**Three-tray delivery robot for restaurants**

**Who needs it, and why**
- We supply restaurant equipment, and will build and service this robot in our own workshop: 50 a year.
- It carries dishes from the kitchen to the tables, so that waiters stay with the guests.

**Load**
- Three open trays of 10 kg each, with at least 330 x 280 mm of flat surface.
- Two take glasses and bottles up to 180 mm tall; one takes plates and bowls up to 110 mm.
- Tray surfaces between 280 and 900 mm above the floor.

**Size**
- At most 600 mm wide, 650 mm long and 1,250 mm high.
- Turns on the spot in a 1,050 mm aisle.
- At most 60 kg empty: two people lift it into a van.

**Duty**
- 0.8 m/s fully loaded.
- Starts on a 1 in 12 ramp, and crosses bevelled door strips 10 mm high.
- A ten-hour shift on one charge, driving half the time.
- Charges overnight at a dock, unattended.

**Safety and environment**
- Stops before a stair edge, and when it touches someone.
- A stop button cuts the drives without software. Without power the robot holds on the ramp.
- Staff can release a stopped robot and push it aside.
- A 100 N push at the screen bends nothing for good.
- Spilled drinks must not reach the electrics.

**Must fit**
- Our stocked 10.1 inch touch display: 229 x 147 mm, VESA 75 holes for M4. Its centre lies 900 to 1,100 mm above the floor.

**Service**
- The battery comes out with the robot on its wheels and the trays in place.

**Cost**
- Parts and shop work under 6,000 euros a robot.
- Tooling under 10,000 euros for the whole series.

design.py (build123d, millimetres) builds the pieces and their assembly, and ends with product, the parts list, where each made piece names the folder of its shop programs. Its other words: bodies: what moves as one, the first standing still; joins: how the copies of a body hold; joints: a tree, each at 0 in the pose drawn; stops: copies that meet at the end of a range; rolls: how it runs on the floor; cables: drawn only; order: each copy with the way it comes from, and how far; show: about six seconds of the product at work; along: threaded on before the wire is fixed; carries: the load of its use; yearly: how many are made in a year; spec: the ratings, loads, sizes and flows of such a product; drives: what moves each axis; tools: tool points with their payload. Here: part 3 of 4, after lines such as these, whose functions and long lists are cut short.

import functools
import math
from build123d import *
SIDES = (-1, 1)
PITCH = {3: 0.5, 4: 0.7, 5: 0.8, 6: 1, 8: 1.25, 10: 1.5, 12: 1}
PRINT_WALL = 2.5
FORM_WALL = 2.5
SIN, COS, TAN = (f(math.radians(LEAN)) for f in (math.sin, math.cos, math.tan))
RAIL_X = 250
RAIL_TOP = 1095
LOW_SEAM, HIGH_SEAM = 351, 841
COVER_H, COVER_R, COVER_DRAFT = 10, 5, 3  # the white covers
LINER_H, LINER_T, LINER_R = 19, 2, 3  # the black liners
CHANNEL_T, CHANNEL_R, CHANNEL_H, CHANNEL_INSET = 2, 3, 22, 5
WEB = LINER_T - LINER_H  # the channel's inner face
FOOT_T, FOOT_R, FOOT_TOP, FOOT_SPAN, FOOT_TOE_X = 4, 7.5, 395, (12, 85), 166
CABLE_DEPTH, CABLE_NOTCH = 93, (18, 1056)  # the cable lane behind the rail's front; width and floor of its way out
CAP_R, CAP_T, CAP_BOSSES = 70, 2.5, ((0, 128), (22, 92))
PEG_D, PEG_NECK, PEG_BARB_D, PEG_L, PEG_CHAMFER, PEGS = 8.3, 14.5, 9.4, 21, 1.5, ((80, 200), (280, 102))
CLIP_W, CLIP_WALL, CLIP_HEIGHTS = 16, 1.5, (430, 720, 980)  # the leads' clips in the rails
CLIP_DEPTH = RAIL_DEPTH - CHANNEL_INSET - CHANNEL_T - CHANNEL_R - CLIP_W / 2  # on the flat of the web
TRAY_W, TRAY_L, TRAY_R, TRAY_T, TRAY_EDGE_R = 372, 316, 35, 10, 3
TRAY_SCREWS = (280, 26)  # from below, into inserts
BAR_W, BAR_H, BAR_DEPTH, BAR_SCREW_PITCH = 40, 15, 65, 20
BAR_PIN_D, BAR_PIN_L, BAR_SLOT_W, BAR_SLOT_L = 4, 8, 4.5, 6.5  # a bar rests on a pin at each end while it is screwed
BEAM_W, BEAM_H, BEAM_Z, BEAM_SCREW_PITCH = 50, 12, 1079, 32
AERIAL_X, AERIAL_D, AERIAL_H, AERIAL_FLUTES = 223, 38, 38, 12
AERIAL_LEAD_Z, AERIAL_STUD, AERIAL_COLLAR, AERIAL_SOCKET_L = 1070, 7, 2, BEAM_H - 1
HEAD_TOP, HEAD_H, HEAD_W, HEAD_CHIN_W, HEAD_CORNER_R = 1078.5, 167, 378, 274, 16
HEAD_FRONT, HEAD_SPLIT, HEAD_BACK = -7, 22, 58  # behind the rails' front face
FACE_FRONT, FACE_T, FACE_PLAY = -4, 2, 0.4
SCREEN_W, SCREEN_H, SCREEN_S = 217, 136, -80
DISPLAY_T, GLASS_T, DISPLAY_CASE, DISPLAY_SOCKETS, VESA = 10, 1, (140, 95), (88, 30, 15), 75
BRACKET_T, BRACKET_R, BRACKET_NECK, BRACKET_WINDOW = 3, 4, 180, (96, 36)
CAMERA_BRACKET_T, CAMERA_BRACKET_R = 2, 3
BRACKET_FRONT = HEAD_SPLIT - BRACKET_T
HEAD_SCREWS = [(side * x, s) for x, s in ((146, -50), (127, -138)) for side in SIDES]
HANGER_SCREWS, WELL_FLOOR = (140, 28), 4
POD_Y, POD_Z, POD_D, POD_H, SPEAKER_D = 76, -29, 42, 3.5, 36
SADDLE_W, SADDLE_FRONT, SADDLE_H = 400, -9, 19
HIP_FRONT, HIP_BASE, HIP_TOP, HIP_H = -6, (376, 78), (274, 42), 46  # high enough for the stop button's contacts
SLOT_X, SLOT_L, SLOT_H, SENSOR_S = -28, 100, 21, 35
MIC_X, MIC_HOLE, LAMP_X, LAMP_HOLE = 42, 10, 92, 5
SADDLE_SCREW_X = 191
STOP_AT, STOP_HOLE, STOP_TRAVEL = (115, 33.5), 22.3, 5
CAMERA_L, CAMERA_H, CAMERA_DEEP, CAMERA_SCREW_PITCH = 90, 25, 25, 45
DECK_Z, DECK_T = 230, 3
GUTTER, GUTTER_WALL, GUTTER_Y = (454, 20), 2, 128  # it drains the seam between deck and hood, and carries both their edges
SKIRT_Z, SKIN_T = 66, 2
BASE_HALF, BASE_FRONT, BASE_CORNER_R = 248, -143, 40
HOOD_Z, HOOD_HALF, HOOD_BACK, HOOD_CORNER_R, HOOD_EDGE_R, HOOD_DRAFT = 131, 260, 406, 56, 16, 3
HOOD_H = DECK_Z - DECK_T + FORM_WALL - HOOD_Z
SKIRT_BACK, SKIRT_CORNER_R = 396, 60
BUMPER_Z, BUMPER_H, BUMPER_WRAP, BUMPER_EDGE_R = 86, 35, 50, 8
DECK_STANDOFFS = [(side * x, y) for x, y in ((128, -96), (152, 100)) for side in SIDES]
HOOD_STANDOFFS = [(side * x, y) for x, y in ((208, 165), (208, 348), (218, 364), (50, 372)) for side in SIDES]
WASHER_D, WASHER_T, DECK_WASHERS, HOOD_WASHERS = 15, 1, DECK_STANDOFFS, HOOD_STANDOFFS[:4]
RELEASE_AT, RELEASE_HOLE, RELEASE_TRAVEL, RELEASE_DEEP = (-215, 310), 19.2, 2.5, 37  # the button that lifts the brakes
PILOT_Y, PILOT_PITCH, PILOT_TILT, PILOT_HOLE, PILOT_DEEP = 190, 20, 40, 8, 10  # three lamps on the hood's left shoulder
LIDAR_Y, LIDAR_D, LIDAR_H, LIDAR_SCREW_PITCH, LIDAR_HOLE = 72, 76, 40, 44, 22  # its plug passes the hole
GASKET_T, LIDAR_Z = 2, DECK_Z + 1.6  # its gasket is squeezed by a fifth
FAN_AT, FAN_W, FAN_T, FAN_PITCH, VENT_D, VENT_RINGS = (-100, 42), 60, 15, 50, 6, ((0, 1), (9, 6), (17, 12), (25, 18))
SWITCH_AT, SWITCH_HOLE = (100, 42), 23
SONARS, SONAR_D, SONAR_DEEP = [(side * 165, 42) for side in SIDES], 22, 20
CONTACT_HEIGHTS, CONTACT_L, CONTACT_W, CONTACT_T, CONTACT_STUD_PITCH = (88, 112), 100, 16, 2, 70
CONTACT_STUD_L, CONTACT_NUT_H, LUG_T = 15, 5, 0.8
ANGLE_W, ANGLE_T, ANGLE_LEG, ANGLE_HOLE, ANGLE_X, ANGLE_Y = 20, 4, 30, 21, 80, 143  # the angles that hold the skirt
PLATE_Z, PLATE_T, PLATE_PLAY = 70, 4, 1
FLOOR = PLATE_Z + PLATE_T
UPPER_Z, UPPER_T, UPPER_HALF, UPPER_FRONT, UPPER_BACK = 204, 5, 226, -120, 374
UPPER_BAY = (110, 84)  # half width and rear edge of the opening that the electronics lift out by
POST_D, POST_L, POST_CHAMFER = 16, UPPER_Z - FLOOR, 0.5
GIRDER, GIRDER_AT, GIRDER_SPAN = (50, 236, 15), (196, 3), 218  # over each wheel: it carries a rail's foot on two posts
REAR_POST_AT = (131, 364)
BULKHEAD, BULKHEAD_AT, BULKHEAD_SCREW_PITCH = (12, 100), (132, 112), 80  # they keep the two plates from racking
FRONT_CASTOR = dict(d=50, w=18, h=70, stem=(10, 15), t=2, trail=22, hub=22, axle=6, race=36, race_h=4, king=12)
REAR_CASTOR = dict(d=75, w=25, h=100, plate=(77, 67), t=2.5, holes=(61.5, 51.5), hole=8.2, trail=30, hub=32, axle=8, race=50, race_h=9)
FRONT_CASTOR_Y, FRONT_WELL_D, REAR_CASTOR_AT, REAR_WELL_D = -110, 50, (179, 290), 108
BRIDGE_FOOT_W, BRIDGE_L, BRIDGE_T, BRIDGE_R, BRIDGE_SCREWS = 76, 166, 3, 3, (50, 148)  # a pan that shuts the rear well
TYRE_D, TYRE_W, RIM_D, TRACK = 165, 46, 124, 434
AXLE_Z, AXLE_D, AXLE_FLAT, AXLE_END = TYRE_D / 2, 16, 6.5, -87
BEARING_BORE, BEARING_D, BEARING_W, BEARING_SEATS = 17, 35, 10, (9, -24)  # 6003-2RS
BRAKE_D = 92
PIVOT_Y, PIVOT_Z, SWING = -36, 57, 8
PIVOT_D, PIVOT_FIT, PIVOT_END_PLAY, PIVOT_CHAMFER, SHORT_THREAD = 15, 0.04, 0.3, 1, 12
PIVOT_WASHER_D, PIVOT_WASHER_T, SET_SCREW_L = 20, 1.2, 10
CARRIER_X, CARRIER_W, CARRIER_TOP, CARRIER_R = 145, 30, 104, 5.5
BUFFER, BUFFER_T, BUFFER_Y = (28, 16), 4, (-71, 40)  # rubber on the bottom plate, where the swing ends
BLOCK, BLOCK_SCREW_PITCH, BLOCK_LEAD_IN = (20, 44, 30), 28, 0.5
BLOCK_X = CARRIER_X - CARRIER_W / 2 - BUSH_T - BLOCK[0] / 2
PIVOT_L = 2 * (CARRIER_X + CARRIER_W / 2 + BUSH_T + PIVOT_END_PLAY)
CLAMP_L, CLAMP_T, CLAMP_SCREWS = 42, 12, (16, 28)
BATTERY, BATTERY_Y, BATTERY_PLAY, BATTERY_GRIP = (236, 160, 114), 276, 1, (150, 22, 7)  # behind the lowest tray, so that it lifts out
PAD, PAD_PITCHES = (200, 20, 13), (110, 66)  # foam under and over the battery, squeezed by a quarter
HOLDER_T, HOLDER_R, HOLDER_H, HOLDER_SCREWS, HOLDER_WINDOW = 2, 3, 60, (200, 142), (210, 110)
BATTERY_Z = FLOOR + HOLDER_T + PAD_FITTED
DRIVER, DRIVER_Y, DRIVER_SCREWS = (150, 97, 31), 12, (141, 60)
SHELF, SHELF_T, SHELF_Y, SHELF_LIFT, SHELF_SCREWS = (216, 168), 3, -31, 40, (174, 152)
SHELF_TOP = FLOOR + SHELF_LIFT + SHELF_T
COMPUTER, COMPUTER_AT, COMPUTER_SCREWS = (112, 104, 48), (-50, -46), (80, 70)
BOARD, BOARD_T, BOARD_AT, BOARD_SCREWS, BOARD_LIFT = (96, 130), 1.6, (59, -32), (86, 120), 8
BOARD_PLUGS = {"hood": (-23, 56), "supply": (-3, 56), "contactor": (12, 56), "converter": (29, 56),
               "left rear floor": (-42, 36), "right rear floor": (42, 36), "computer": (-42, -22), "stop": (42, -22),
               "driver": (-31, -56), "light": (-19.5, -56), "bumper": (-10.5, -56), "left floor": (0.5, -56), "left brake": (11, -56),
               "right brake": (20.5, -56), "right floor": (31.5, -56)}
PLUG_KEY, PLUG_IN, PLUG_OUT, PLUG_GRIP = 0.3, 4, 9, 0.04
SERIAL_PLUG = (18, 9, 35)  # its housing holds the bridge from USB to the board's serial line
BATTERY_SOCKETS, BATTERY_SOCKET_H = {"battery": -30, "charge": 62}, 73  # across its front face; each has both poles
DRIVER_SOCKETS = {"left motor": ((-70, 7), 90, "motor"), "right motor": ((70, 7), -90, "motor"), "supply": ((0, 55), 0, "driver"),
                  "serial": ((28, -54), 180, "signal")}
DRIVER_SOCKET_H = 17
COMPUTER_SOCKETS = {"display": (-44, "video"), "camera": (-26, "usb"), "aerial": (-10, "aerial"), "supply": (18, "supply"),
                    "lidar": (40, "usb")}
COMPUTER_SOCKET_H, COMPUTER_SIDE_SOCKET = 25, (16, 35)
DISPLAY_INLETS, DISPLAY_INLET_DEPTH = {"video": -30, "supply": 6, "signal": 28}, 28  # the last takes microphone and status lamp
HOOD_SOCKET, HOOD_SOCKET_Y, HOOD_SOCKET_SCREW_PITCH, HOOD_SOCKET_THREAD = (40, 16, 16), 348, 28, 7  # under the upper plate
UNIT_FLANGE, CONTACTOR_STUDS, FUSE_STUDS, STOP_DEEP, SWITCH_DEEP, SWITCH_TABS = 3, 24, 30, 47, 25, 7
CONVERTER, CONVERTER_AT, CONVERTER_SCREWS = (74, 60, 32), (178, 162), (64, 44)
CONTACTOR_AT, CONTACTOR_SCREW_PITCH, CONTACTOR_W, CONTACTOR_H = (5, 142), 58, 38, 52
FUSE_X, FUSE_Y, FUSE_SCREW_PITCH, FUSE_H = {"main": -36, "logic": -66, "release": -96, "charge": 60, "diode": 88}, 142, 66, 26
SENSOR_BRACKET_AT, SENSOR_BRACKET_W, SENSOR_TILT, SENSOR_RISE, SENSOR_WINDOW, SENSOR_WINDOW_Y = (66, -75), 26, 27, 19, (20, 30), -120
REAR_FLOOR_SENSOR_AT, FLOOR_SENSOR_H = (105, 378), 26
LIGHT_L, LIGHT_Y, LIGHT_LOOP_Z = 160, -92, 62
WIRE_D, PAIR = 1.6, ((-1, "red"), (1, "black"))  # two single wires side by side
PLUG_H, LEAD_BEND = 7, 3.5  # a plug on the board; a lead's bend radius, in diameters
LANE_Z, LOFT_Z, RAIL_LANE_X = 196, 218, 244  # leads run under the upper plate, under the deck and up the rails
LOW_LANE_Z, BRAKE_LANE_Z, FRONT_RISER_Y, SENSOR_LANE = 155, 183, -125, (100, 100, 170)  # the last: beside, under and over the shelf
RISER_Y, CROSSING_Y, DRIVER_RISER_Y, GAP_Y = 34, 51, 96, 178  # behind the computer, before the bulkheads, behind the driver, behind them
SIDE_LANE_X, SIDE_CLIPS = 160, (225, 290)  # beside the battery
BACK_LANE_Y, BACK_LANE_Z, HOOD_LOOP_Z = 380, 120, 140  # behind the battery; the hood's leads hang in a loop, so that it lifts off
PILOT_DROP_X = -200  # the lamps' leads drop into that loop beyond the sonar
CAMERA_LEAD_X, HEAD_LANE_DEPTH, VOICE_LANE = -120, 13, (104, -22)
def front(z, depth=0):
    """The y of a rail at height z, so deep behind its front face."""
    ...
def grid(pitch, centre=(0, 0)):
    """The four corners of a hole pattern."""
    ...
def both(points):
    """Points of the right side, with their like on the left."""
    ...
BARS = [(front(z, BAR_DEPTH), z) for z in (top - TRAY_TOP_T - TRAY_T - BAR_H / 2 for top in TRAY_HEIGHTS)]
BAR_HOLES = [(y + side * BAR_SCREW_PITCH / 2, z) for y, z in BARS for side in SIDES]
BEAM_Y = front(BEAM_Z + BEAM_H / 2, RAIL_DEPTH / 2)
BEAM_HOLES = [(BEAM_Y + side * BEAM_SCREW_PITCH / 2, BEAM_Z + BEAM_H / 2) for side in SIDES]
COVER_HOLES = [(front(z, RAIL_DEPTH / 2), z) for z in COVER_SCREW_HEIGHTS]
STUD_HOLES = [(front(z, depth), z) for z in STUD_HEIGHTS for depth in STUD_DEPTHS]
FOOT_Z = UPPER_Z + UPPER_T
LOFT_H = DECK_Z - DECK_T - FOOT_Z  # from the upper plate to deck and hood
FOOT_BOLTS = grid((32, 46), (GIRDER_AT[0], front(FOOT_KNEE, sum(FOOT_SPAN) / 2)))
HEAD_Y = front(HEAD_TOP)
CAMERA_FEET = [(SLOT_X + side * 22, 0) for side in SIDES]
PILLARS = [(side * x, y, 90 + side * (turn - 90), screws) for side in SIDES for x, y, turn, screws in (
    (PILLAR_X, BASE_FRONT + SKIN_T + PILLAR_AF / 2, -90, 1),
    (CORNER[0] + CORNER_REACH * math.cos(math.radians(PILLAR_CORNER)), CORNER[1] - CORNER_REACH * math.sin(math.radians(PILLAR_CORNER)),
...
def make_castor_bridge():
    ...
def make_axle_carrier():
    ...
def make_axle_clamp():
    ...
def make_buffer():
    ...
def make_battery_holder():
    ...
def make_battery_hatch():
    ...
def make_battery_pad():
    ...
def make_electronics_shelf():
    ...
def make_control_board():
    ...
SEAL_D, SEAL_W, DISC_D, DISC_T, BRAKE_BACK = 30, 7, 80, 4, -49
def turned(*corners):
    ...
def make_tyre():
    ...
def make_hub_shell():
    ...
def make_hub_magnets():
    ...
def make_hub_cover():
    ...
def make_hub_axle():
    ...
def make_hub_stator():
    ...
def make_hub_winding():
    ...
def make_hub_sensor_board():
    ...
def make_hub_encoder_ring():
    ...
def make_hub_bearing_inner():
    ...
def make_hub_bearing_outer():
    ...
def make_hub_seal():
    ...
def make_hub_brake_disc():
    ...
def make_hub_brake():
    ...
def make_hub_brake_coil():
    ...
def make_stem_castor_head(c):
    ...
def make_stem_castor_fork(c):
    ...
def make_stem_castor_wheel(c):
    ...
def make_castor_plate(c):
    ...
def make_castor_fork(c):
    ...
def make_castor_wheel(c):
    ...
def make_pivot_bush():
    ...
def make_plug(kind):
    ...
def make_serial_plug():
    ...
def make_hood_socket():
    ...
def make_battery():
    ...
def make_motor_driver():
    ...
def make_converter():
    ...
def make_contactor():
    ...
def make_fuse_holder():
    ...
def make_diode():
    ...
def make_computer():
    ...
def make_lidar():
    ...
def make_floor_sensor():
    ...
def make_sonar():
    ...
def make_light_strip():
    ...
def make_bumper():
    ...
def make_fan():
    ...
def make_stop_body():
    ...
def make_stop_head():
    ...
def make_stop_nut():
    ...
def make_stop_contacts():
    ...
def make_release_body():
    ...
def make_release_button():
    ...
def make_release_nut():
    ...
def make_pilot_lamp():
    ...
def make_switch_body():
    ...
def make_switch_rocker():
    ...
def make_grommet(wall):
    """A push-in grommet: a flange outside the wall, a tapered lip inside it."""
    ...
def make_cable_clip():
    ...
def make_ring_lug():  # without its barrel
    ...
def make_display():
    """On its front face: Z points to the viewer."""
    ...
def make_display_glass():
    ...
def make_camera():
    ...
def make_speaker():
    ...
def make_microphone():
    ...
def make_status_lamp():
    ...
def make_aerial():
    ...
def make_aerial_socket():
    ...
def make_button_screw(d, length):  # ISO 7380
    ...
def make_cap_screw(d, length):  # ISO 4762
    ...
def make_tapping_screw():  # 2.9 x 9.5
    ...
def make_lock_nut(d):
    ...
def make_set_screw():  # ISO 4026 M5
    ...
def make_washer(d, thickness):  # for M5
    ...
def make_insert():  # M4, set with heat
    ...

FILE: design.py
@functools.cache
def make_stud(d, length):
    return turned((0, 0), (d / 2, 0), (d / 2, length - 0.1 * d), (0.4 * d, length), (0, length))


def make_clinch_nut():  # M5
    return turned((2.5, -0.9), (3.2, -0.9), (3.2, 0), (4.35, 0), (4.35, 2), (2.5, 2))


@functools.cache
def make_standoff(d, length, stud):
    with BuildPart() as part:
        with BuildSketch():
            RegularPolygon({3: 5.5, 4: 7, 5: 8}[d] / 2, 6, major_radius=False)
        extrude(amount=length)
        Cylinder(d / 2, stud, align=DOWN)
        with Locations((0, 0, length)):
            Hole(d / 2, 2 * d)
    return part.part


# ---- Places ----

ABOVE, BELOW, AHEAD, BEHIND, FROM_LEFT, FROM_RIGHT = (0, 0, 1), (0, 0, -1), (0, -1, 0), (0, 1, 0), (-1, 0, 0), (1, 0, 0)
UP_RAIL, OUT_OF_FACE, INTO_FACE = (0, SIN, COS), (0, -COS, SIN), (0, COS, -SIN)
HANDS = ("left", "right")
LEFT, RIGHT = (Plane.YZ.offset(side * RAIL_X).location for side in SIDES)
HEAD = Pos(0, HEAD_Y, HEAD_TOP)
REAR_WALL = Pos(0, 0, HOOD_Z) * HOOD_WALL.location
HOOD_TOP = HOOD_Z + HOOD_H
STOP = HEAD * Pos(*STOP_AT, SADDLE_H + HIP_H)
SWITCH = REAR_WALL * Pos(*SWITCH_AT)
MOTORS = [Rot(0, 0, 90 - 90 * side) * Pos(TRACK / 2, 0, AXLE_Z) * Rot(0, 90, 0) for side in SIDES]
RELEASE = Pos(*RELEASE_AT, HOOD_TOP)
PILOT_PLACES = [Pos(0, 0, HOOD_Z) * plane.location for plane in PILOTS]
PIVOT, BLOCKS = [(PIVOT_Y, PIVOT_Z)], both([(BLOCK_X, PIVOT_Y)])
FRONT_CASTORS = [Pos(x, y, FRONT_CASTOR["h"]) * Rot(0, 0, 90) for x, y in both([(CARRIER_X, FRONT_CASTOR_Y)])]
REAR_CASTORS = [Pos(x, y, REAR_CASTOR["h"]) * Rot(0, 0, -90) for x, y in both([REAR_CASTOR_AT])]
CASTOR_BOLTS = both(grid(REAR_CASTOR["holes"][::-1], REAR_CASTOR_AT))
CLAMP_Z = AXLE_Z - AXLE_FLAT
BOARD_Z = SHELF_TOP + BOARD_LIFT
BEAM_TOP = BEAM_Z + BEAM_H
TRAYS = [(y, z + BAR_H / 2 + TRAY_T) for y, z in BARS]
COVER_INSIDE = RAIL_X + COVER_H - FORM_WALL
CHANNEL_INSIDE = RAIL_X + WEB + CHANNEL_T
SPEAKERS = [HEAD * pod.offset(POD_H - PRINT_WALL).location for pod in PODS]
BATTERY_PLUGS = {kind: socket_at((x, BATTERY_Y - BATTERY[1] / 2, BATTERY_Z + BATTERY_SOCKET_H), 180) for kind, x in BATTERY_SOCKETS.items()}
PADS = [seat((0, BATTERY_Y + side * pitch / 2, z), way) for pitch, z, way in zip(PAD_PITCHES, (FLOOR + HOLDER_T, FOOT_Z), (ABOVE, BELOW))
        for side in SIDES]
DRIVER_PLUGS = {name: socket_at((x, DRIVER_Y + y, FLOOR + DRIVER_SOCKET_H), turn) for name, ((x, y), turn, _) in DRIVER_SOCKETS.items()}
COMPUTER_PLUGS = {name: socket_at((COMPUTER_AT[0] + x, COMPUTER_AT[1] + COMPUTER[1] / 2, SHELF_TOP + COMPUTER_SOCKET_H))
                  for name, (x, _) in COMPUTER_SOCKETS.items()}
COMPUTER_PLUGS["serial"] = socket_at((COMPUTER_AT[0] + COMPUTER[0] / 2, COMPUTER_AT[1] + COMPUTER_SIDE_SOCKET[0],
                                      SHELF_TOP + COMPUTER_SIDE_SOCKET[1]), -90)
DISPLAY_PLUGS = {kind: HEAD * FACE.location * socket_at((x, SCREEN_S + DISPLAY_SOCKETS[1] / 2, -DISPLAY_INLET_DEPTH))
                 for kind, x in DISPLAY_INLETS.items()}
HOOD_PLUG = socket_at((-SIDE_LANE_X, HOOD_SOCKET_Y + HOOD_SOCKET[1] / 2, UPPER_Z - HOOD_SOCKET[2] / 2))
SENSOR_BRACKETS = [Pos(x, y, FLOOR) for x, y in both([SENSOR_BRACKET_AT])]
FLOOR_SENSORS = [at * SENSOR_SEAT.location for at in SENSOR_BRACKETS] + [Pos(x, y, FLOOR) for x, y in both([REAR_FLOOR_SENSOR_AT])]
TRAY_SCREW_PLACES = [(x, y, z - TRAY_T) for centre, z in TRAYS for x, y in grid(TRAY_SCREWS, (0, centre))]
CLIPS = [Plane((side * CHANNEL_INSIDE, front(z, CLIP_DEPTH), z), INTO_FACE, (side, 0, 0)).location for side in SIDES
         for z in CLIP_HEIGHTS]
CLIPS += [Pos(side * SIDE_LANE_X, y, UPPER_Z) * Rot(180, 0, 0) for side in SIDES for y in SIDE_CLIPS]
LUG_Y = SKIRT_BACK - SKIN_T - CONTACT_NUT_H


def level(points, z, way=ABOVE):
    """Places at one height, all facing one way."""
    return [seat((x, y, z), way) for x, y in points]


def flanks(points, x, way):
    """Places (y, z) on the left side, then on the right, facing outward (1) or inward (-1)."""
    return [seat((side * x, y, z), (side * way, 0, 0)) for side in SIDES for y, z in points]


def on_face(x, s, depth):
    """A place in the head: across, up the slope, and behind the rails' front face."""
    return HEAD * FACE.location * Pos(x, s, -depth)


def screw_seats(points, z, washers):
    """Places of screws at one height; some lie on a washer."""
    return [seat((x, y, z + WASHER_T * ((x, y) in washers)), ABOVE) for x, y in points]


def from_behind(points, depth):
    return [on_face(x, s, depth) * Rot(0, 180, 0) for x, s in points]


if __name__ == "__main__":
    assembly = Compound(children=[
        Pos(0, 0, PLATE_Z) * make_bottom_plate(),  # Bottom plate-1
        Pos(0, 0, UPPER_Z) * make_upper_plate(),  # Upper plate-1
        *[at * make_post() for at in level(POSTS, FLOOR)],  # Post
        *[at * make_rear_post() for at in level(REAR_POSTS, FLOOR)],  # Rear post
        *[at * make_button_screw(6, 16) for at in level(POSTS + REAR_POSTS, PLATE_Z, BELOW) + level(REAR_POSTS, FOOT_Z)],  # Post screw
        *[at * make_girder() for at in level(both([GIRDER_AT]), UPPER_Z)],  # Girder
        *[at * make_button_screw(6, 30) for at in level(POSTS, FOOT_Z)],  # Girder screw
        *[at * make_bulkhead() for at in level(both([BULKHEAD_AT]), FLOOR)],  # Bulkhead
        *[at * make_button_screw(6, 16) for at in level(BULKHEAD_HOLES, PLATE_Z, BELOW) + level(BULKHEAD_HOLES, FOOT_Z)],  # Bulkhead screw
        *[at * make_castor_bridge() for at in level(both([REAR_CASTOR_AT]), FLOOR)],  # Castor bridge
        *[at * make_button_screw(6, 16) for at in level(BRIDGE_HOLES, FLOOR + BRIDGE_T)],  # Bridge screw
        *[at * make_lock_nut(6) for at in level(BRIDGE_HOLES, PLATE_Z, BELOW)],  # Bridge nut
        *[at * make_castor_plate(REAR_CASTOR) for at in REAR_CASTORS],  # Rear castor plate
        *[at * make_castor_fork(REAR_CASTOR) for at in REAR_CASTORS],  # Rear castor fork
        *[at * make_castor_wheel(REAR_CASTOR) for at in REAR_CASTORS],  # Rear castor wheel
        *[at * make_button_screw(8, 16) for at in level(CASTOR_BOLTS, REAR_CASTOR["h"] - REAR_CASTOR["t"], BELOW)],  # Castor bolt
        *[at * make_lock_nut(8) for at in level(CASTOR_BOLTS, REAR_CASTOR["h"] + BRIDGE_T)],  # Castor nut

        *[at * make_rear_post() for at in level(PIVOT_POSTS, FLOOR)],  # Pivot post
        *[at * make_button_screw(6, 16) for at in level(PIVOT_POSTS, FOOT_Z)],  # Pivot post screw
        *[at * make_pivot_block() for at in level(BLOCKS, PLATE_Z)],  # Pivot block
        *[at * make_button_screw(6, 45) for at in level(PIVOT_POSTS, PLATE_Z - BLOCK[2], BELOW)],  # Block screw
        seat((-PIVOT_L / 2, PIVOT_Y, PIVOT_Z), FROM_RIGHT) * make_pivot_shaft(),  # Pivot shaft-1
        *[at * make_set_screw() for at in level(BLOCKS, PIVOT_Z - (PIVOT_D - PIVOT_FIT) / 2 - SET_SCREW_L, BELOW)],  # Set screw
        *[at * make_washer(PIVOT_WASHER_D, PIVOT_WASHER_T) for at in flanks(PIVOT, PIVOT_L / 2, 1)],  # Pivot washer
        *[at * make_button_screw(5, 10) for at in flanks(PIVOT, PIVOT_L / 2 + PIVOT_WASHER_T, 1)],  # Pivot screw
        *[at * make_buffer() for at in level(both([(CARRIER_X, y) for y in BUFFER_Y]), FLOOR)],  # Buffer
        *[Pos(side * CARRIER_X, 0, 0) * make_axle_carrier() for side in SIDES],  # Axle carrier
        *[at * make_pivot_bush() for at in flanks(PIVOT, CARRIER_X - CARRIER_W / 2, -1)],  # Inner bush
        *[at * make_pivot_bush() for at in flanks(PIVOT, CARRIER_X + CARRIER_W / 2, 1)],  # Outer bush
        *[at * make_axle_clamp() for at in level(both([(CARRIER_X, 0)]), CLAMP_Z)],  # Axle clamp
        *[at * make_cap_screw(6, 30) for at in level(both(grid(CLAMP_SCREWS, (CARRIER_X, 0))), CLAMP_Z - CLAMP_T, BELOW)],  # Clamp screw
        *[at * make_stem_castor_head(FRONT_CASTOR) for at in FRONT_CASTORS],  # Front castor plate
        *[at * make_stem_castor_fork(FRONT_CASTOR) for at in FRONT_CASTORS],  # Front castor fork
        *[at * make_stem_castor_wheel(FRONT_CASTOR) for at in FRONT_CASTORS],  # Front castor wheel

        *[at * make_hub_axle() for at in MOTORS],  # Hub axle
        *[at * make_hub_stator() for at in MOTORS],  # Hub stator
        *[at * make_hub_winding() for at in MOTORS],  # Hub winding
        *[at * make_hub_sensor_board() for at in MOTORS],  # Hub sensor board
        *[at * make_hub_brake() for at in MOTORS],  # Hub brake
        *[at * make_hub_brake_coil() for at in MOTORS],  # Hub brake coil
        *[at * Pos(0, 0, z) * make_hub_bearing_inner() for at in MOTORS for z in BEARING_SEATS],  # Hub bearing inner
        *[at * Pos(0, 0, z) * make_hub_bearing_outer() for at in MOTORS for z in BEARING_SEATS],  # Hub bearing outer
        *[at * make_hub_shell() for at in MOTORS],  # Hub shell
        *[at * make_hub_magnets() for at in MOTORS],  # Hub magnets
        *[at * make_hub_cover() for at in MOTORS],  # Hub cover
        *[at * make_hub_encoder_ring() for at in MOTORS],  # Hub encoder ring
        *[at * make_hub_seal() for at in MOTORS],  # Hub seal
        *[at * make_hub_brake_disc() for at in MOTORS],  # Hub brake disc
        *[at * make_tyre() for at in MOTORS],  # Tyre

        Pos(0, BATTERY_Y, BATTERY_Z) * make_battery(),  # Battery-1
        Pos(0, BATTERY_Y, FLOOR) * make_battery_holder(),  # Battery holder-1
        *[at * make_button_screw(4, 6) for at in level(HOLDER_HOLES, FLOOR + HOLDER_T)],  # Holder screw
        Pos(0, BATTERY_Y, FOOT_Z) * make_battery_hatch(),  # Battery hatch-1
        *[at * make_battery_pad() for at in PADS],  # Battery pad
        *[at * make_button_screw(4, 8) for at in level(HATCH_HOLES, FOOT_Z + HOLDER_T)],  # Hatch screw
        Pos(0, DRIVER_Y, FLOOR) * make_motor_driver(),  # Motor driver-1
        Pos(*CONVERTER_AT, FLOOR) * make_converter(),  # Converter-1
        Pos(*CONTACTOR_AT, FLOOR) * make_contactor(),  # Contactor-1
        Pos(FUSE_X["main"], FUSE_Y, FLOOR) * make_fuse_holder(),  # Fuse-1
        Pos(FUSE_X["logic"], FUSE_Y, FLOOR) * make_fuse_holder(),  # Logic fuse-1
        Pos(FUSE_X["release"], FUSE_Y, FLOOR) * make_fuse_holder(),  # Release fuse-1
        Pos(FUSE_X["charge"], FUSE_Y, FLOOR) * make_fuse_holder(),  # Charge fuse-1

        Pos(FUSE_X["diode"], FUSE_Y, FLOOR) * make_diode(),  # Charge diode-1
        *[at * make_button_screw(4, 8) for at in level(DRIVER_HOLES + POWER_HOLES, FLOOR + UNIT_FLANGE)],  # Unit screw
        *[at * make_standoff(4, SHELF_LIFT, 6) for at in level(SHELF_HOLES, FLOOR)],  # Shelf standoff
        Pos(0, SHELF_Y, FLOOR + SHELF_LIFT) * make_electronics_shelf(),  # Electronics shelf-1
        *[at * make_button_screw(4, 8) for at in level(SHELF_HOLES, SHELF_TOP)],  # Shelf screw
        Pos(*COMPUTER_AT, SHELF_TOP) * make_computer(),  # Computer-1
        *[at * make_button_screw(4, 8) for at in level(grid(COMPUTER_SCREWS, COMPUTER_AT), SHELF_TOP - SHELF_T, BELOW)],  # Computer screw
        *[at * make_standoff(3, BOARD_LIFT, 6) for at in level(grid(BOARD_SCREWS, BOARD_AT), SHELF_TOP)],  # Board standoff
        Pos(*BOARD_AT, BOARD_Z) * make_control_board(),  # Control board-1
        *[at * make_button_screw(3, 6) for at in level(grid(BOARD_SCREWS, BOARD_AT), BOARD_Z + BOARD_T)],  # Board screw
        Pos(-SIDE_LANE_X, HOOD_SOCKET_Y, UPPER_Z) * make_hood_socket(),  # Hood socket-1
        *[at * make_button_screw(4, 10) for at in level(HOOD_SOCKET_HOLES, FOOT_Z)],  # Socket screw
        HOOD_PLUG * make_plug("hood"),  # Hood plug-1
        BATTERY_PLUGS["battery"] * make_plug("battery"),  # Battery plug-1
        BATTERY_PLUGS["charge"] * make_plug("charge"),  # Charge plug-1
        DRIVER_PLUGS["supply"] * make_plug("driver"),  # Driver plug-1
        *[DRIVER_PLUGS[hand + " motor"] * make_plug("motor") for hand in HANDS],  # Motor plug
        *[at * make_plug("signal") for at in (DRIVER_PLUGS["serial"], DISPLAY_PLUGS["signal"])],  # Signal plug
        *[at * make_plug("supply") for at in (COMPUTER_PLUGS["supply"], DISPLAY_PLUGS["supply"])],  # Supply plug
        *[at * make_plug("video") for at in (COMPUTER_PLUGS["display"], DISPLAY_PLUGS["video"])],  # Video plug
        *[COMPUTER_PLUGS[name] * make_plug("usb") for name in ("camera", "lidar")],  # USB plug
        COMPUTER_PLUGS["serial"] * make_serial_plug(),  # Serial plug-1
        COMPUTER_PLUGS["aerial"] * make_plug("aerial"),  # Aerial plug-1
        *[at * make_sensor_bracket() for at in SENSOR_BRACKETS],  # Sensor bracket
        *[at * make_button_screw(4, 8) for at in level(SENSOR_BRACKET_HOLES, FLOOR + ANGLE_T)],  # Sensor bracket screw
        *[at * make_floor_sensor() for at in FLOOR_SENSORS],  # Floor sensor
        Pos(0, LIGHT_Y, PLATE_Z) * make_light_strip(),  # Light strip-1
        Pos(*LIGHT_LEAD, FLOOR) * make_grommet(PLATE_T),  # Light grommet-1

        *[Pos(x, y, FLOOR) * Rot(0, 0, turn - 90) * make_pillar() for x, y, turn, _ in PILLARS],  # Pillar
        *[at * make_button_screw(5, 12) for at in level([p[:2] for p in PILLARS], PLATE_Z, BELOW)],  # Pillar screw
        make_front_cover(),  # Front cover-1
        *[at * make_button_screw(4, 10) for at in wall_screws()],  # Wall screw
        Pos(0, 0, BUMPER_Z) * make_bumper(),  # Bumper-1
        LEFT * make_left_wheel_cap(),  # Left wheel cap-1
        RIGHT * make_right_wheel_cap(),  # Right wheel cap-1
        *[at * make_tapping_screw() for at in flanks(CAP_BOSSES, BASE_HALF - SKIN_T, -1)],  # Cap screw
        *[at * make_grommet(SKIN_T) for at in flanks(PEGS, BASE_HALF, 1)],  # Grommet
        *[Pos(x, y, FLOOR) * Rot(0, 0, turn) * make_skirt_angle() for x, y, turn in ANGLES],  # Skirt angle
        *[at * make_button_screw(4, 8) for at in level(ANGLE_HOLES, FLOOR + ANGLE_T)],  # Angle screw
        make_rear_skirt(),  # Rear skirt-1
        *[Pos(x, y, FLOOR) * Rot(0, 0, turn) * seat((0, SKIN_T, ANGLE_HOLE), BEHIND) * make_button_screw(4, 6) for x, y, turn in ANGLES],  # Skirt screw
        *[Pos(0, SKIRT_BACK, z) * Rot(-90, 0, 0) * make_charging_contact() for z in CONTACT_HEIGHTS],  # Charging contact
        *[seat((x, SKIRT_BACK + CONTACT_T, z), AHEAD) * make_stud(4, CONTACT_STUD_L) for x, z in CONTACT_STUDS],  # Contact stud
        *[seat((x, SKIRT_BACK - SKIN_T, z), AHEAD) * make_lock_nut(4) for x, z in CONTACT_STUDS],  # Contact nut
        *[seat((x, LUG_Y, z), AHEAD) * make_ring_lug() for x, z in LUG_STUDS],  # Ring lug
        *[seat((x, LUG_Y - LUG_T, z), AHEAD) * make_lock_nut(4) for x, z in LUG_STUDS],  # Lug nut
        *[at * make_standoff(5, LOFT_H, 8) for at in level(DECK_STANDOFFS + HOOD_STANDOFFS, FOOT_Z)],  # Deck standoff
        Pos(0, 0, DECK_Z - DECK_T) * make_front_deck(),  # Front deck-1
        *[at * make_deck_strip() for at in (Pos(0, 0, DECK_Z) * Rot(0, 180, 0), Pos(0, 0, DECK_Z - DECK_T))],  # Deck strip
        *[at * make_washer(WASHER_D, WASHER_T) for at in level(DECK_WASHERS, DECK_Z)],  # Deck washer
        *[at * make_button_screw(5, 10) for at in screw_seats(DECK_HOLES, DECK_Z, DECK_WASHERS)],  # Deck screw
        Pos(0, GUTTER_Y, FOOT_Z) * make_gutter(),  # Gutter-1
        Pos(0, LIDAR_Y, DECK_Z) * make_lidar_gasket(),  # Lidar gasket-1
        Pos(0, LIDAR_Y, LIDAR_Z) * make_lidar(),  # Lidar-1
        *[at * make_button_screw(3, 10) for at in level(LIDAR_HOLES, DECK_Z - DECK_T, BELOW)],  # Lidar screw
        Pos(0, 0, HOOD_Z) * make_rear_hood(),  # Rear hood-1
        *[at * make_washer(WASHER_D, WASHER_T) for at in level(HOOD_WASHERS, HOOD_TOP)],  # Hood washer
        *[at * make_button_screw(5, 10) for at in screw_seats(HOOD_STANDOFFS, HOOD_TOP, HOOD_WASHERS)],  # Hood screw
        RELEASE * make_release_body(),  # Brake release-1
        RELEASE * make_release_button(),  # Brake release button-1
        RELEASE * make_release_nut(),  # Brake release nut-1
        *[at * make_pilot_lamp() for at in PILOT_PLACES],  # Pilot lamp
        SWITCH * make_switch_body(),  # Main switch-1
        SWITCH * make_switch_rocker(),  # Main switch rocker-1
        *[REAR_WALL * Pos(*at) * make_sonar() for at in SONARS],  # Sonar
        REAR_WALL * Pos(*FAN_AT, -FORM_WALL - FAN_T) * make_fan(),  # Fan-1
        *[REAR_WALL * Pos(*at) * make_button_screw(4, 25) for at in grid((FAN_PITCH, FAN_PITCH), FAN_AT)],  # Fan screw
        *[REAR_WALL * seat((*at, -FORM_WALL - FAN_T), BELOW) * make_lock_nut(4) for at in grid((FAN_PITCH, FAN_PITCH), FAN_AT)],  # Fan nut

        LEFT * make_left_foot(),  # Left foot-1
        RIGHT * make_right_foot(),  # Right foot-1
        *[at * make_button_screw(8, 25) for at in level(both(FOOT_BOLTS), FOOT_Z + FOOT_T)],  # Foot bolt
        LEFT * make_left_channel(),  # Left channel-1
        RIGHT * make_right_channel(),  # Right channel-1
        *[at * make_stud(6, 15) for at in flanks(STUD_HOLES, RAIL_X + WEB, 1)],  # Channel stud
        *[at * make_lock_nut(6) for at in flanks(STUD_HOLES, CHANNEL_INSIDE + FOOT_T, 1)],  # Channel nut
        *[at * make_stud(BAR_PIN_D, BAR_PIN_L) for at in flanks(BARS, CHANNEL_INSIDE, -1)],  # Bar pin
        seat((CHANNEL_INSIDE, BEAM_Y, AERIAL_LEAD_Z), (1, 0, 0)) * make_grommet(CHANNEL_T),  # Aerial grommet-1
        *[at * make_cable_clip() for at in CLIPS],  # Cable clip
        LEFT * make_left_low_liner(),  # Left low liner-1
        RIGHT * make_right_low_liner(),  # Right low liner-1
        LEFT * make_left_liner(),  # Left liner-1
        RIGHT * make_right_liner(),  # Right liner-1
        LEFT * make_left_top_liner(),  # Left top liner-1
        RIGHT * make_right_top_liner(),  # Right top liner-1
        *[Pos(0, y, z) * make_tray_bar() for y, z in BARS],  # Tray bar
        *[at * make_button_screw(6, 20) for at in flanks(BAR_HOLES[:2], CHANNEL_INSIDE + FOOT_T, 1)],  # Long bar screw
        *[at * make_button_screw(6, 16) for at in flanks(BAR_HOLES[2:], CHANNEL_INSIDE, 1)],  # Bar screw
        Pos(0, BEAM_Y, BEAM_Z + BEAM_H / 2) * make_head_beam(),  # Head beam-1
        *[at * make_button_screw(5, 12) for at in flanks(BEAM_HOLES, CHANNEL_INSIDE, 1)],  # Beam screw
        LEFT * make_left_side_panel(),  # Left side panel-1
        RIGHT * make_right_side_panel(),  # Right side panel-1
        LEFT * make_left_rail_cover(),  # Left rail cover-1
        RIGHT * make_right_rail_cover(),  # Right rail cover-1
        LEFT * make_left_top_cover(),  # Left top cover-1
        RIGHT * make_aerial_top_cover(),  # Right top cover-1
        *[at * make_cover_boss() for at in flanks([(y, z) for y, z in COVER_HOLES if z < HIGH_SEAM], COVER_INSIDE, -1)],  # Cover boss
        *[at * make_cover_peg() for at in flanks(PEGS, COVER_INSIDE, -1)],  # Cover peg
        *[at * make_insert() for at in flanks([(y, z) for y, z in COVER_HOLES if z > HIGH_SEAM], CHANNEL_INSIDE, -1)],  # Cover insert
        *[at * make_button_screw(4, 12) for at in flanks(COVER_HOLES, RAIL_X - LINER_H, -1)],  # Cover screw
        Pos(AERIAL_X, BEAM_Y, RAIL_TOP) * make_aerial(),  # Aerial-1
        Pos(AERIAL_X, BEAM_Y, BEAM_Z) * make_aerial_socket(),  # Aerial socket-1

        *[Pos(0, y, z) * make_tray() for y, z in TRAYS],  # Tray
        *[seat(at, BELOW) * make_insert() for at in TRAY_SCREW_PLACES],  # Tray insert
        *[seat((x, y, z - BAR_H), BELOW) * make_button_screw(4, 20) for x, y, z in TRAY_SCREW_PLACES],  # Tray screw
        *[Pos(0, y, z) * make_tray_top() for y, z in TRAYS],  # Tray top

        HEAD * make_head_bezel(),  # Head bezel-1
        on_face(0, 0, FACE_FRONT + FACE_T) * make_face_plate(),  # Face plate-1
        *[at * make_insert() for at in from_behind(HEAD_SCREWS, BRACKET_FRONT)],  # Bezel insert
        on_face(0, SCREEN_S, FACE_FRONT) * make_display(),  # Display-1
        on_face(0, SCREEN_S, FACE_FRONT) * make_display_glass(),  # Display glass-1
        HEAD * make_display_bracket(),  # Display bracket-1
        *[at * make_button_screw(4, 8) for at in from_behind(grid((VESA, VESA), (0, SCREEN_S)), HEAD_SPLIT)],  # Display screw
        *[at * make_clinch_nut() for at in level(grid(HANGER_SCREWS, (0, BEAM_Y)), BEAM_Z - BRACKET_T, BELOW)],  # Hanger nut
        *[at * make_button_screw(5, 20) for at in level(grid(HANGER_SCREWS, (0, BEAM_Y)), BEAM_TOP)],  # Hanger screw
        HEAD * make_head_back(),  # Head back-1
        *[at * make_speaker() for at in SPEAKERS],  # Loudspeaker
        *[at * make_button_screw(4, 12) for at in from_behind(HEAD_SCREWS, HEAD_SPLIT + WELL_FLOOR)],  # Head screw
        HEAD * make_camera_bracket(),  # Camera bracket-1
        HEAD * CAMERA.location * make_camera(),  # Depth camera-1
        *[HEAD * CAMERA.location * at * make_button_screw(3, 6) for at in level(CAMERA_SCREWS, -CAMERA_BRACKET_T, BELOW)],  # Camera screw
        *[at * make_button_screw(4, 8) for at in level([(x, BEAM_Y + y) for x, y in CAMERA_FEET], BEAM_TOP + CAMERA_BRACKET_T)],  # Camera bracket screw
        HEAD * SADDLE_TURN.inverse() * make_sensor_bar(),  # Sensor bar-1
        on_face(MIC_X, SENSOR_S, HIP_FRONT + 0.5) * make_microphone(),  # Microphone-1
        on_face(LAMP_X, SENSOR_S, HIP_FRONT + PRINT_WALL) * make_status_lamp(),  # Status lamp-1
        STOP * make_stop_body(),  # Stop button body-1
        STOP * make_stop_head(),  # Stop button head-1
        STOP * make_stop_nut(),  # Stop button nut-1
        STOP * make_stop_contacts(),  # Stop button contacts-1
        *[at * make_button_screw(4, 16) for at in level(both([(SADDLE_SCREW_X, BEAM_Y)]), HEAD_TOP + SADDLE_H)],  # Sensor bar screw
    ])


# ---- Harness ----

def position(point):
    return point.position if isinstance(point, Location) else Vector(point)


def lead(d, colour, *points, into="chassis"):
    """A lead along straight runs with round bends. Its end may lie on another body: its last stretch then hangs free."""
    points = [position(p) for p in points]
    ways = [(b - a).normalized() for a, b in zip(points, points[1:])]
    through = [("chassis", points[0], ways[0])]
    for corner, before, after in zip(points[1:], ways, ways[1:]):
        reach = LEAD_BEND * d * math.tan(math.radians(before.get_angle(after)) / 2)
        through += [("chassis", corner - before * reach, before), ("chassis", corner + after * reach, after)]
    if into != "chassis":
        through = through[:1] if len(points) < 5 else through[:-2]
    through.append((into, points[-1], ways[-1]))
    return {"d": d, "finish": colour + " rubber",
            "through": [[body, [round(v, 2) for v in at], [round(v, 4) for v in way]] for body, at, way in through]}


def twin(across, *points):
    """A red and a black wire side by side."""
    return [lead(WIRE_D, colour, *[position(p) + Vector(across) * by for p in points]) for by, colour in PAIR]


def from_board(name, z):
    """From a plug of the control board straight up to a height."""
    x, y, _ = Vector(BOARD_PLUGS[name]) + BOARD_AT
    return Vector(x, y, BOARD_Z + BOARD_T + PLUG_H), Vector(x, y, z)


def along_lane(name, y, z=LANE_Z, down_to=None):
    """From a plug of the control board up, along the robot, and perhaps down again."""
    foot, top = from_board(name, z)
    return foot, top, (top.X, y, z), *([(top.X, y, down_to)] if down_to else [])


def tail(plug, aside=0):
    """Where a lead leaves its plug."""
    return (plug * Pos(aside, 0, PLUG_OUT)).position


def from_plug(plug, y, z=None, aside=0):
    """From a plug along the robot, and perhaps up or down to a height."""
    start = tail(plug, aside)
    return start, Vector(start.X, y, start.Z), *([Vector(start.X, y, z)] if z else [])


def up_rail(side, depth, top):
    return [(side * RAIL_LANE_X, front(z, depth), z) for z in (LOFT_Z, top)]


def in_clips(side, across, up, *ys):
    """Places in the lane beside the battery, so far outward and upward of the middle of its clips."""
    return [Vector(side * (SIDE_LANE_X + across), y, LANE_Z + up) for y in ys]


def above(point, z):
    return Vector(position(point).X, position(point).Y, z)


def fuse_studs(name):
    """The front and the rear stud of a fuse holder."""
    return [Vector(FUSE_X[name], FUSE_Y + side * FUSE_STUDS / 2, FLOOR + FUSE_H) for side in SIDES]


def power_leads():
    (fuse_out, fuse_in), (logic_out, logic_in), (release_out, release_in), (dock_side, pack_side), (cathode, anode) = map(fuse_studs, FUSE_X)
    live, switched = (Vector(CONTACTOR_AT[0], CONTACTOR_AT[1] + side * CONTACTOR_STUDS / 2, FLOOR + CONTACTOR_H) for side in SIDES)
    board_plus, board_minus = ([p + Vector(side * 2, 0, 0) for p in from_board("supply", z)] for side, z in ((-1, LANE_Z + 4), (1, LANE_Z - 6)))
    driver_minus, driver_plus = (from_plug(DRIVER_PLUGS["supply"], DRIVER_RISER_Y, aside=side * 5)[::-1] for side in SIDES)
    pack_plus, pack_minus = (tail(BATTERY_PLUGS["battery"], side * 6) for side in SIDES[::-1])
    logic_minus, coil = tail(BATTERY_PLUGS["battery"]) + (0, 0, 4), Vector(CONTACTOR_AT[0] + CONTACTOR_W / 2, CONTACTOR_AT[1], FLOOR + 32)
    converter_out, converter_in = (Vector(CONVERTER_AT[0], CONVERTER_AT[1] + side * 10, FLOOR + CONVERTER[2]) for side in SIDES)
    beside = lambda stud, side: stud + (side * 2.5, 0, -2)
    socket_y, bridge_z = HOOD_SOCKET_Y - HOOD_SOCKET[1] / 2, pack_plus.Z - 10

    def to_hood(stud, up, y):
        """From a fuse through the gap behind the bulkhead to the hood's socket."""
        return stud, above(stud, LOW_LANE_Z), (stud.X, y, LOW_LANE_Z), *in_clips(-1, -4, up, y, socket_y)

    def from_dock(stud, across, up, y):
        """From a charging contact round the rear post and along the battery, to the gap behind the bulkhead."""
        x, z = stud
        tip, (lane, turn) = SKIRT_BACK + CONTACT_T - CONTACT_STUD_L, in_clips(1, across, up, HOOD_SOCKET_Y, y)
        return ((x, tip, z), (x, REAR_POST_AT[1] + 4, z), (x + 25, REAR_POST_AT[1] + 4, z + 20), (REAR_POST_AT[0] - 40, BACK_LANE_Y, z + 40),
                (lane.X, BACK_LANE_Y, z + 40), lane, turn)

    charge_minus, beside_coil = tail(BATTERY_PLUGS["charge"], -3), coil + (18, 0, 0)
    return [
        lead(5, "red", pack_plus, above(fuse_in, pack_plus.Z), fuse_in),
        lead(5, "red", fuse_out, above(fuse_out, bridge_z), above(live, bridge_z), live),
        lead(5, "red", switched, above(switched, pack_plus.Z + 12), above(driver_plus[0], pack_plus.Z + 12), *driver_plus),
        lead(5, "black", pack_minus, (pack_minus.X, FUSE_Y, pack_minus.Z), above(driver_minus[0], pack_minus.Z), *driver_minus),
        lead(2.5, "red", beside(fuse_in, -1), beside(logic_in, 1)),
        lead(2.5, "red", beside(logic_in, -1), beside(release_in, 1)),
        lead(2.5, "red", *to_hood(logic_out, 0, GAP_Y + 3)),
        lead(2.5, "red", *to_hood(release_out, -4, GAP_Y - 3)),
        lead(2.5, "red", *in_clips(-1, -4, 4, socket_y, CROSSING_Y + 6), (board_plus[1].X, CROSSING_Y + 6, LANE_Z + 4), *board_plus[::-1]),
        lead(2.5, "black", logic_minus, (logic_minus.X, GAP_Y - 4, logic_minus.Z), (logic_minus.X, GAP_Y - 4, board_minus[1].Z),
             (board_minus[1].X, FUSE_Y, board_minus[1].Z), *board_minus[::-1]),
        lead(3, "red", *from_plug(BATTERY_PLUGS["charge"], pack_side.Y, aside=2), pack_side),
        lead(3, "red", beside(dock_side, 1), beside(cathode, -1)),
        lead(3, "red", *from_dock(LUG_STUDS[1], -3, 3, GAP_Y + 8), (anode.X, GAP_Y + 8, LOW_LANE_Z), above(anode, LOW_LANE_Z), anode),
        lead(3, "black", *from_dock(LUG_STUDS[0], 3, 3, GAP_Y - 6), (charge_minus.X, GAP_Y - 6, charge_minus.Z), charge_minus),
        lead(4, "grey", *along_lane("contactor", DRIVER_RISER_Y, LOW_LANE_Z + 15), above(beside_coil, LOW_LANE_Z + 15), beside_coil, coil),
        lead(1.6, "red", coil + (0, 12, 4), coil + (8, 12, 4), beside(switched, 1) + (24.5, 0, 0), beside(switched, 1)),
        lead(4, "grey", *along_lane("converter", FUSE_Y, BRAKE_LANE_Z), (BULKHEAD_AT[0] - 20, converter_in.Y, LOW_LANE_Z - 15),
             above(converter_in, LOW_LANE_Z - 15), converter_in),
        lead(4, "grey", *from_plug(COMPUTER_PLUGS["supply"], CROSSING_Y - 6), (converter_out.X - 20, CROSSING_Y - 6, LOW_LANE_Z - 10),
             above(converter_out - (4, 0, 0), LOW_LANE_Z - 10), converter_out - (4, 0, 0)),
    ]


def base_leads():
    serial, socket_y = position(COMPUTER_PLUGS["serial"] * Pos(0, 0, SERIAL_PLUG[2])), HOOD_SOCKET_Y - HOOD_SOCKET[1] / 2
    loop_x, board_y = serial.X + 35, BOARD_AT[1] + BOARD_PLUGS["computer"][1]
    leads = [
        lead(6, "yellow", *from_board("hood", LANE_Z + 3), (0, CROSSING_Y, LANE_Z + 3), *in_clips(-1, 3, 3, CROSSING_Y, socket_y)),
        lead(3, "grey", *from_board("computer", serial.Z), (loop_x, board_y, serial.Z), (loop_x, serial.Y, serial.Z), serial),
        lead(3, "grey", *along_lane("bumper", FRONT_RISER_Y, LOW_LANE_Z, BUMPER_LEAD[1]), (BUMPER_LEAD[0], BASE_FRONT, BUMPER_LEAD[1])),
        lead(3, "grey", *along_lane("driver", FRONT_RISER_Y, LOW_LANE_Z, FLOOR + DRIVER_SOCKET_H), tail(DRIVER_PLUGS["serial"])),
        *twin((1, 0, 0), *along_lane("light", LIGHT_LEAD[1], LOW_LANE_Z, LIGHT_LOOP_Z),
              *[(LIGHT_LEAD[0], LIGHT_Y, z) for z in (LIGHT_LOOP_Z, PLATE_Z - 1.5)]),
        lead(3, "grey", *from_plug(COMPUTER_PLUGS["lidar"], RISER_Y, BRAKE_LANE_Z), *[(0, LIDAR_Y, z) for z in (BRAKE_LANE_Z, LIDAR_Z)]),
    ]
    for side, hand, ahead, behind in zip(SIDES, HANDS, FLOOR_SENSORS, FLOOR_SENSORS[2:]):
        motor, axle = tail(DRIVER_PLUGS[hand + " motor"]), Vector(side * (TRACK / 2 + AXLE_END), 0, AXLE_Z)
        brake_x, (plug, over_plug) = side * (TRACK / 2 + BRAKE_BACK + 8), from_board(hand + " brake", BRAKE_LANE_Z)
        (lane_x, under, over), (sensor, past) = SENSOR_LANE, (position(ahead * Pos(0, 0, FLOOR_SENSOR_H + run)) for run in (0, 12))
        rear, rear_x = above(behind, FLOOR + FLOOR_SENSOR_H), side * (REAR_POST_AT[0] + POST_D)
        leads += [
            lead(7, "black", motor, motor + (side, 0, 0), axle - (side, 0, 0), axle, into=hand + " carrier"),
            lead(3, "grey", plug, over_plug, (brake_x, plug.Y, BRAKE_LANE_Z), (brake_x, 0, BRAKE_LANE_Z),
                 (brake_x, 0, AXLE_Z + BRAKE_D / 2), into=hand + " carrier"),
            lead(3, "grey", *from_board(hand + " floor", over), (side * lane_x, FRONT_RISER_Y, over),
                 (side * lane_x, FRONT_RISER_Y, under), (side * lane_x, past.Y, under), past, sensor),
            lead(3, "grey", *along_lane(hand + " rear floor", CROSSING_Y, LANE_Z - 4), *in_clips(side, 3, -4, CROSSING_Y, SIDE_CLIPS[1] + 20),
                 (rear_x, HOOD_SOCKET_Y, BACK_LANE_Z), (rear_x, BACK_LANE_Y, BACK_LANE_Z), above(rear, BACK_LANE_Z), rear),
        ]
    return leads


def hood_leads():
    """All that the hood carries hangs on its one plug."""
    def from_plug_down(aside, drop):
        return from_plug(HOOD_PLUG, BACK_LANE_Y, HOOD_LOOP_Z + drop, aside)

    def from_below(at, reach, deep, drop):
        """From the loop up to a unit in the rear wall, which reaches so far down."""
        end = REAR_WALL * Pos(at[0], at[1] - reach, -deep)
        return above(end, HOOD_LOOP_Z + drop), end

    def to_lamp(at, apart):
        """From the plug's upper row over the other leads, and in a loop along the hood's flank to a pilot lamp."""
        start, heel = position(HOOD_PLUG * Pos(-8 - apart, -4, PLUG_OUT)), position(at * Pos(0, 0, -PILOT_DEEP - 3))
        return (start, *[(x, BACK_LANE_Y - apart, start.Z) for x in (start.X, PILOT_DROP_X)],
                *[(heel.X, y, HOOD_LOOP_Z + apart) for y in (HOOD_SOCKET_Y - apart, heel.Y)], heel, at * Pos(0, 0, -PILOT_DEEP))

    release = Vector(*RELEASE_AT, HOOD_TOP - RELEASE_DEEP)
    sonar, beside_sonar = (REAR_WALL * Pos(SONARS[1][0] + run, SONARS[1][1], 2 - SONAR_DEEP) for run in (SONAR_D / 2 - 1, SONAR_D + 6))
    return [
        lead(4, "grey", *from_plug_down(-8, -8), above(release, HOOD_LOOP_Z - 8), release + (0, 3.5, 0)),
        lead(3, "grey", *from_plug_down(-3, -16), above(beside_sonar, HOOD_LOOP_Z - 16), beside_sonar, sonar),
        lead(4, "red", *from_plug_down(13, 8), *from_below(SWITCH_AT, SWITCH_TABS / 2, SWITCH_DEEP - 3, 8)),
        *[lead(WIRE_D, colour, *from_plug_down(3 + by, by - 14), *from_below((FAN_AT[0] + by, FAN_AT[1]), FAN_W / 2, FAN_T, by - 14))
          for by, colour in PAIR],
        lead(3, "grey", *from_plug_down(8, -2), *from_below(SONARS[0], SONAR_D / 2 - 1, SONAR_DEEP - 2, -2)),
        *[lead(2, "black", *to_lamp(at, 3 * k)) for k, at in enumerate(PILOT_PLACES)],
    ]

def head_leads():
    near, far, top, sockets = CABLE_DEPTH - 3, CABLE_DEPTH + 3, BEAM_Z + BEAM_H / 2, DISPLAY_INLET_DEPTH
    camera = [HEAD * CAMERA.location * Pos(x, 0, CAMERA_DEEP / 2) for x in (CAMERA_LEAD_X - SLOT_X, -CAMERA_L / 2)]
    converter = Vector(CONVERTER_AT[0] + 4, CONVERTER_AT[1] - 10, FLOOR + CONVERTER[2])
    bay_x, bay_z = UPPER_BAY[0] - 15, LOW_LANE_Z + 10
    stop_plug, over_plug = from_board("stop", LOFT_Z + 4)  # it crosses over the aerial's lead
    stop = position(STOP * Pos(5, -15, -STOP_DEEP))

    def to_display(kind, depth):
        """From behind the beam down and forward into a socket of the display."""
        x = DISPLAY_INLETS[kind]
        return (x, front(top, depth), top), on_face(x, -15, depth), on_face(x, -25, sockets), tail(DISPLAY_PLUGS[kind])

    def voice(x, back, aside):
        """From the sensor bar down before the beam and beside the bracket, to the display's sound card."""
        lane_x, lane_s, inlet = VOICE_LANE[0] + aside, VOICE_LANE[1] - aside, DISPLAY_INLETS["signal"] + aside
        return (on_face(x, SENSOR_S, back), on_face(x, SENSOR_S, HEAD_LANE_DEPTH - aside), on_face(lane_x, 15, HEAD_LANE_DEPTH - aside),
                on_face(lane_x, lane_s, sockets), on_face(inlet, lane_s, sockets), tail(DISPLAY_PLUGS["signal"], aside))

    return [
        lead(5, "black", *from_plug(COMPUTER_PLUGS["display"], RISER_Y, LOFT_Z), *up_rail(-1, near, top), *to_display("video", near)),
        lead(4, "grey", converter, above(converter, bay_z), (converter.X - 20, CROSSING_Y - 6, bay_z), (bay_x, CROSSING_Y - 6, bay_z),
             (bay_x, CROSSING_Y - 6, LOFT_Z), *up_rail(1, far, top), *to_display("supply", far)),
        lead(4, "blue", *from_plug(COMPUTER_PLUGS["camera"], RISER_Y + 9, LOFT_Z), *up_rail(-1, far, top),
             (CAMERA_LEAD_X, front(top, far), top), on_face(CAMERA_LEAD_X, 0, far), on_face(CAMERA_LEAD_X, 0, HEAD_LANE_DEPTH), *camera),
        lead(2, "black", *from_plug(COMPUTER_PLUGS["aerial"], RISER_Y, LOFT_Z), *up_rail(1, near, AERIAL_LEAD_Z - 30),
             *[(x, BEAM_Y, AERIAL_LEAD_Z) for x in (RAIL_LANE_X + 3, AERIAL_X)], (AERIAL_X, BEAM_Y, BEAM_Z - AERIAL_COLLAR)),
        lead(4, "yellow", stop_plug, over_plug, (over_plug.X, 28, over_plug.Z),
             *[(RAIL_LANE_X - 4.5, front(z, near), z) for z in (over_plug.Z, top)], (stop.X, front(top, near), top),
             *[on_face(stop.X, 0, depth) for depth in (near, HEAD_LANE_DEPTH)], stop),
        *[lead(WIRE_D, colour, *voice(x + by, back, aside + by)) for by, colour in PAIR
          for x, back, aside in ((MIC_X, HIP_FRONT + 5, -2), (LAMP_X, HIP_FRONT + PRINT_WALL + 1, 2))],
        *[wire for side, speaker in zip(SIDES, SPEAKERS) for wire in twin(
            BEHIND, *[on_face(side * x, s, sockets)
                      for x, s in ((DISPLAY_SOCKETS[0] / 2, SCREEN_S), (DISPLAY_SOCKETS[0], SCREEN_S), (DISPLAY_SOCKETS[0], -35))],
            speaker * Pos(0, 0, -30), speaker * Pos(0, 0, -5.5))],
    ]


# ---- Product ----

def copies(name, count, first=1):
    return [f"{name}-{k}" for k in range(first, first + count)]


def share(name, each, k):
    """The k-th lot of copies, counted from 0."""
    return copies(name, each, k * each + 1)


def put(names, way, travel):
    return {"put": names if isinstance(names, list) else [names], "from": [round(v, 4) for v in way], "travel": travel}


def plug_in(names, way):
    """Plugs come down in front of their sockets and are pushed home."""
    return {"put": names, "path": [[2 * PLUG_IN * v for v in way], [0, 0, POST_L + 20]]}


def bench(name, first, *steps):
    """Pieces that are built aside, to be put in as one under "@" and their name."""
    return {"group": name, "steps": [{"put": first if isinstance(first, list) else [first]}, *steps]}


def each_side(name, each, way, travel):
    """Copies of both sides, which come from outside (1) or inside (-1)."""
    return [put(share(name, each, k), (side * way, 0, 0), travel) for k, side in enumerate(SIDES)]


def made(name, material, finish, **more):
    return {name: {"folder": name.lower().replace(" ", "_"), "material": material, "finish": finish, **more}}


def handed(name, material, finish):
    return {**made("Left " + name, material, finish), **made("Right " + name, material, finish)}


def standard(size, *names, **more):
    return {name: {"bought": size, **more} for name in names}


def unit(sold_as, *parts):
    """A bought unit's parts: name, material, finish, grams, and any threads."""
    return {name: {"bought": sold_as, "material": material, "finish": finish, "grams": grams, **({"threads": threads} if threads else {})}
            for name, material, finish, grams, *threads in parts}


def thread(male, d, start, end, at=(0, 0), pitch=None):
    return {"male": male, "d": d, "pitch": pitch or PITCH[d], "from": [*at, start], "to": [*at, end]}


def standoff(name, d, length, stud, flats, grams):
    return unit(f"brass spacer M{d} x {length}, male-female, stud {stud}, hexagon {flats}",
                (name, "brass", "brass", grams, thread(True, d, -1.5 * PITCH[d], -stud), thread(False, d, length, length - 2 * d)))


STEEL, FRAME_STEEL, SHEET_ALU, BAR_ALU = "mild steel S235", "structural steel S355", "aluminium 5052-H32", "aluminium 6061-T6"
BLACK, WHITE = "black paint", "white paint"
HUB_FIXED = ("Hub axle", "Hub stator", "Hub winding", "Hub sensor board", "Hub brake", "Hub brake coil")
HUB_TURNING = ("Tyre", "Hub shell", "Hub magnets", "Hub cover", "Hub encoder ring", "Hub seal", "Hub brake disc")
CASTORS = [(f"{hand} {end.lower()}", f"{end} castor", k + 1, at, c)
           for end, places, c in (("Front", FRONT_CASTORS, FRONT_CASTOR), ("Rear", REAR_CASTORS, REAR_CASTOR))
           for k, (hand, at) in enumerate(zip(HANDS, places))]
RAILS = list(enumerate((("Left", FROM_LEFT, FROM_RIGHT), ("Right", FROM_RIGHT, FROM_LEFT))))  # each with its outside and inside
WALL_OUT = tuple(HOOD_WALL.z_dir)
WALL_IN = tuple(-HOOD_WALL.z_dir)


def hub_fixed(k):
    return [f"{name}-{k + 1}" for name in HUB_FIXED] + share("Hub bearing inner", 2, k)


def hub_turning(k):
    return [f"{name}-{k + 1}" for name in HUB_TURNING] + share("Hub bearing outer", 2, k)


def castor(name, number):
    return [f"{name} {part}-{number}" for part in ("plate", "fork", "wheel")]
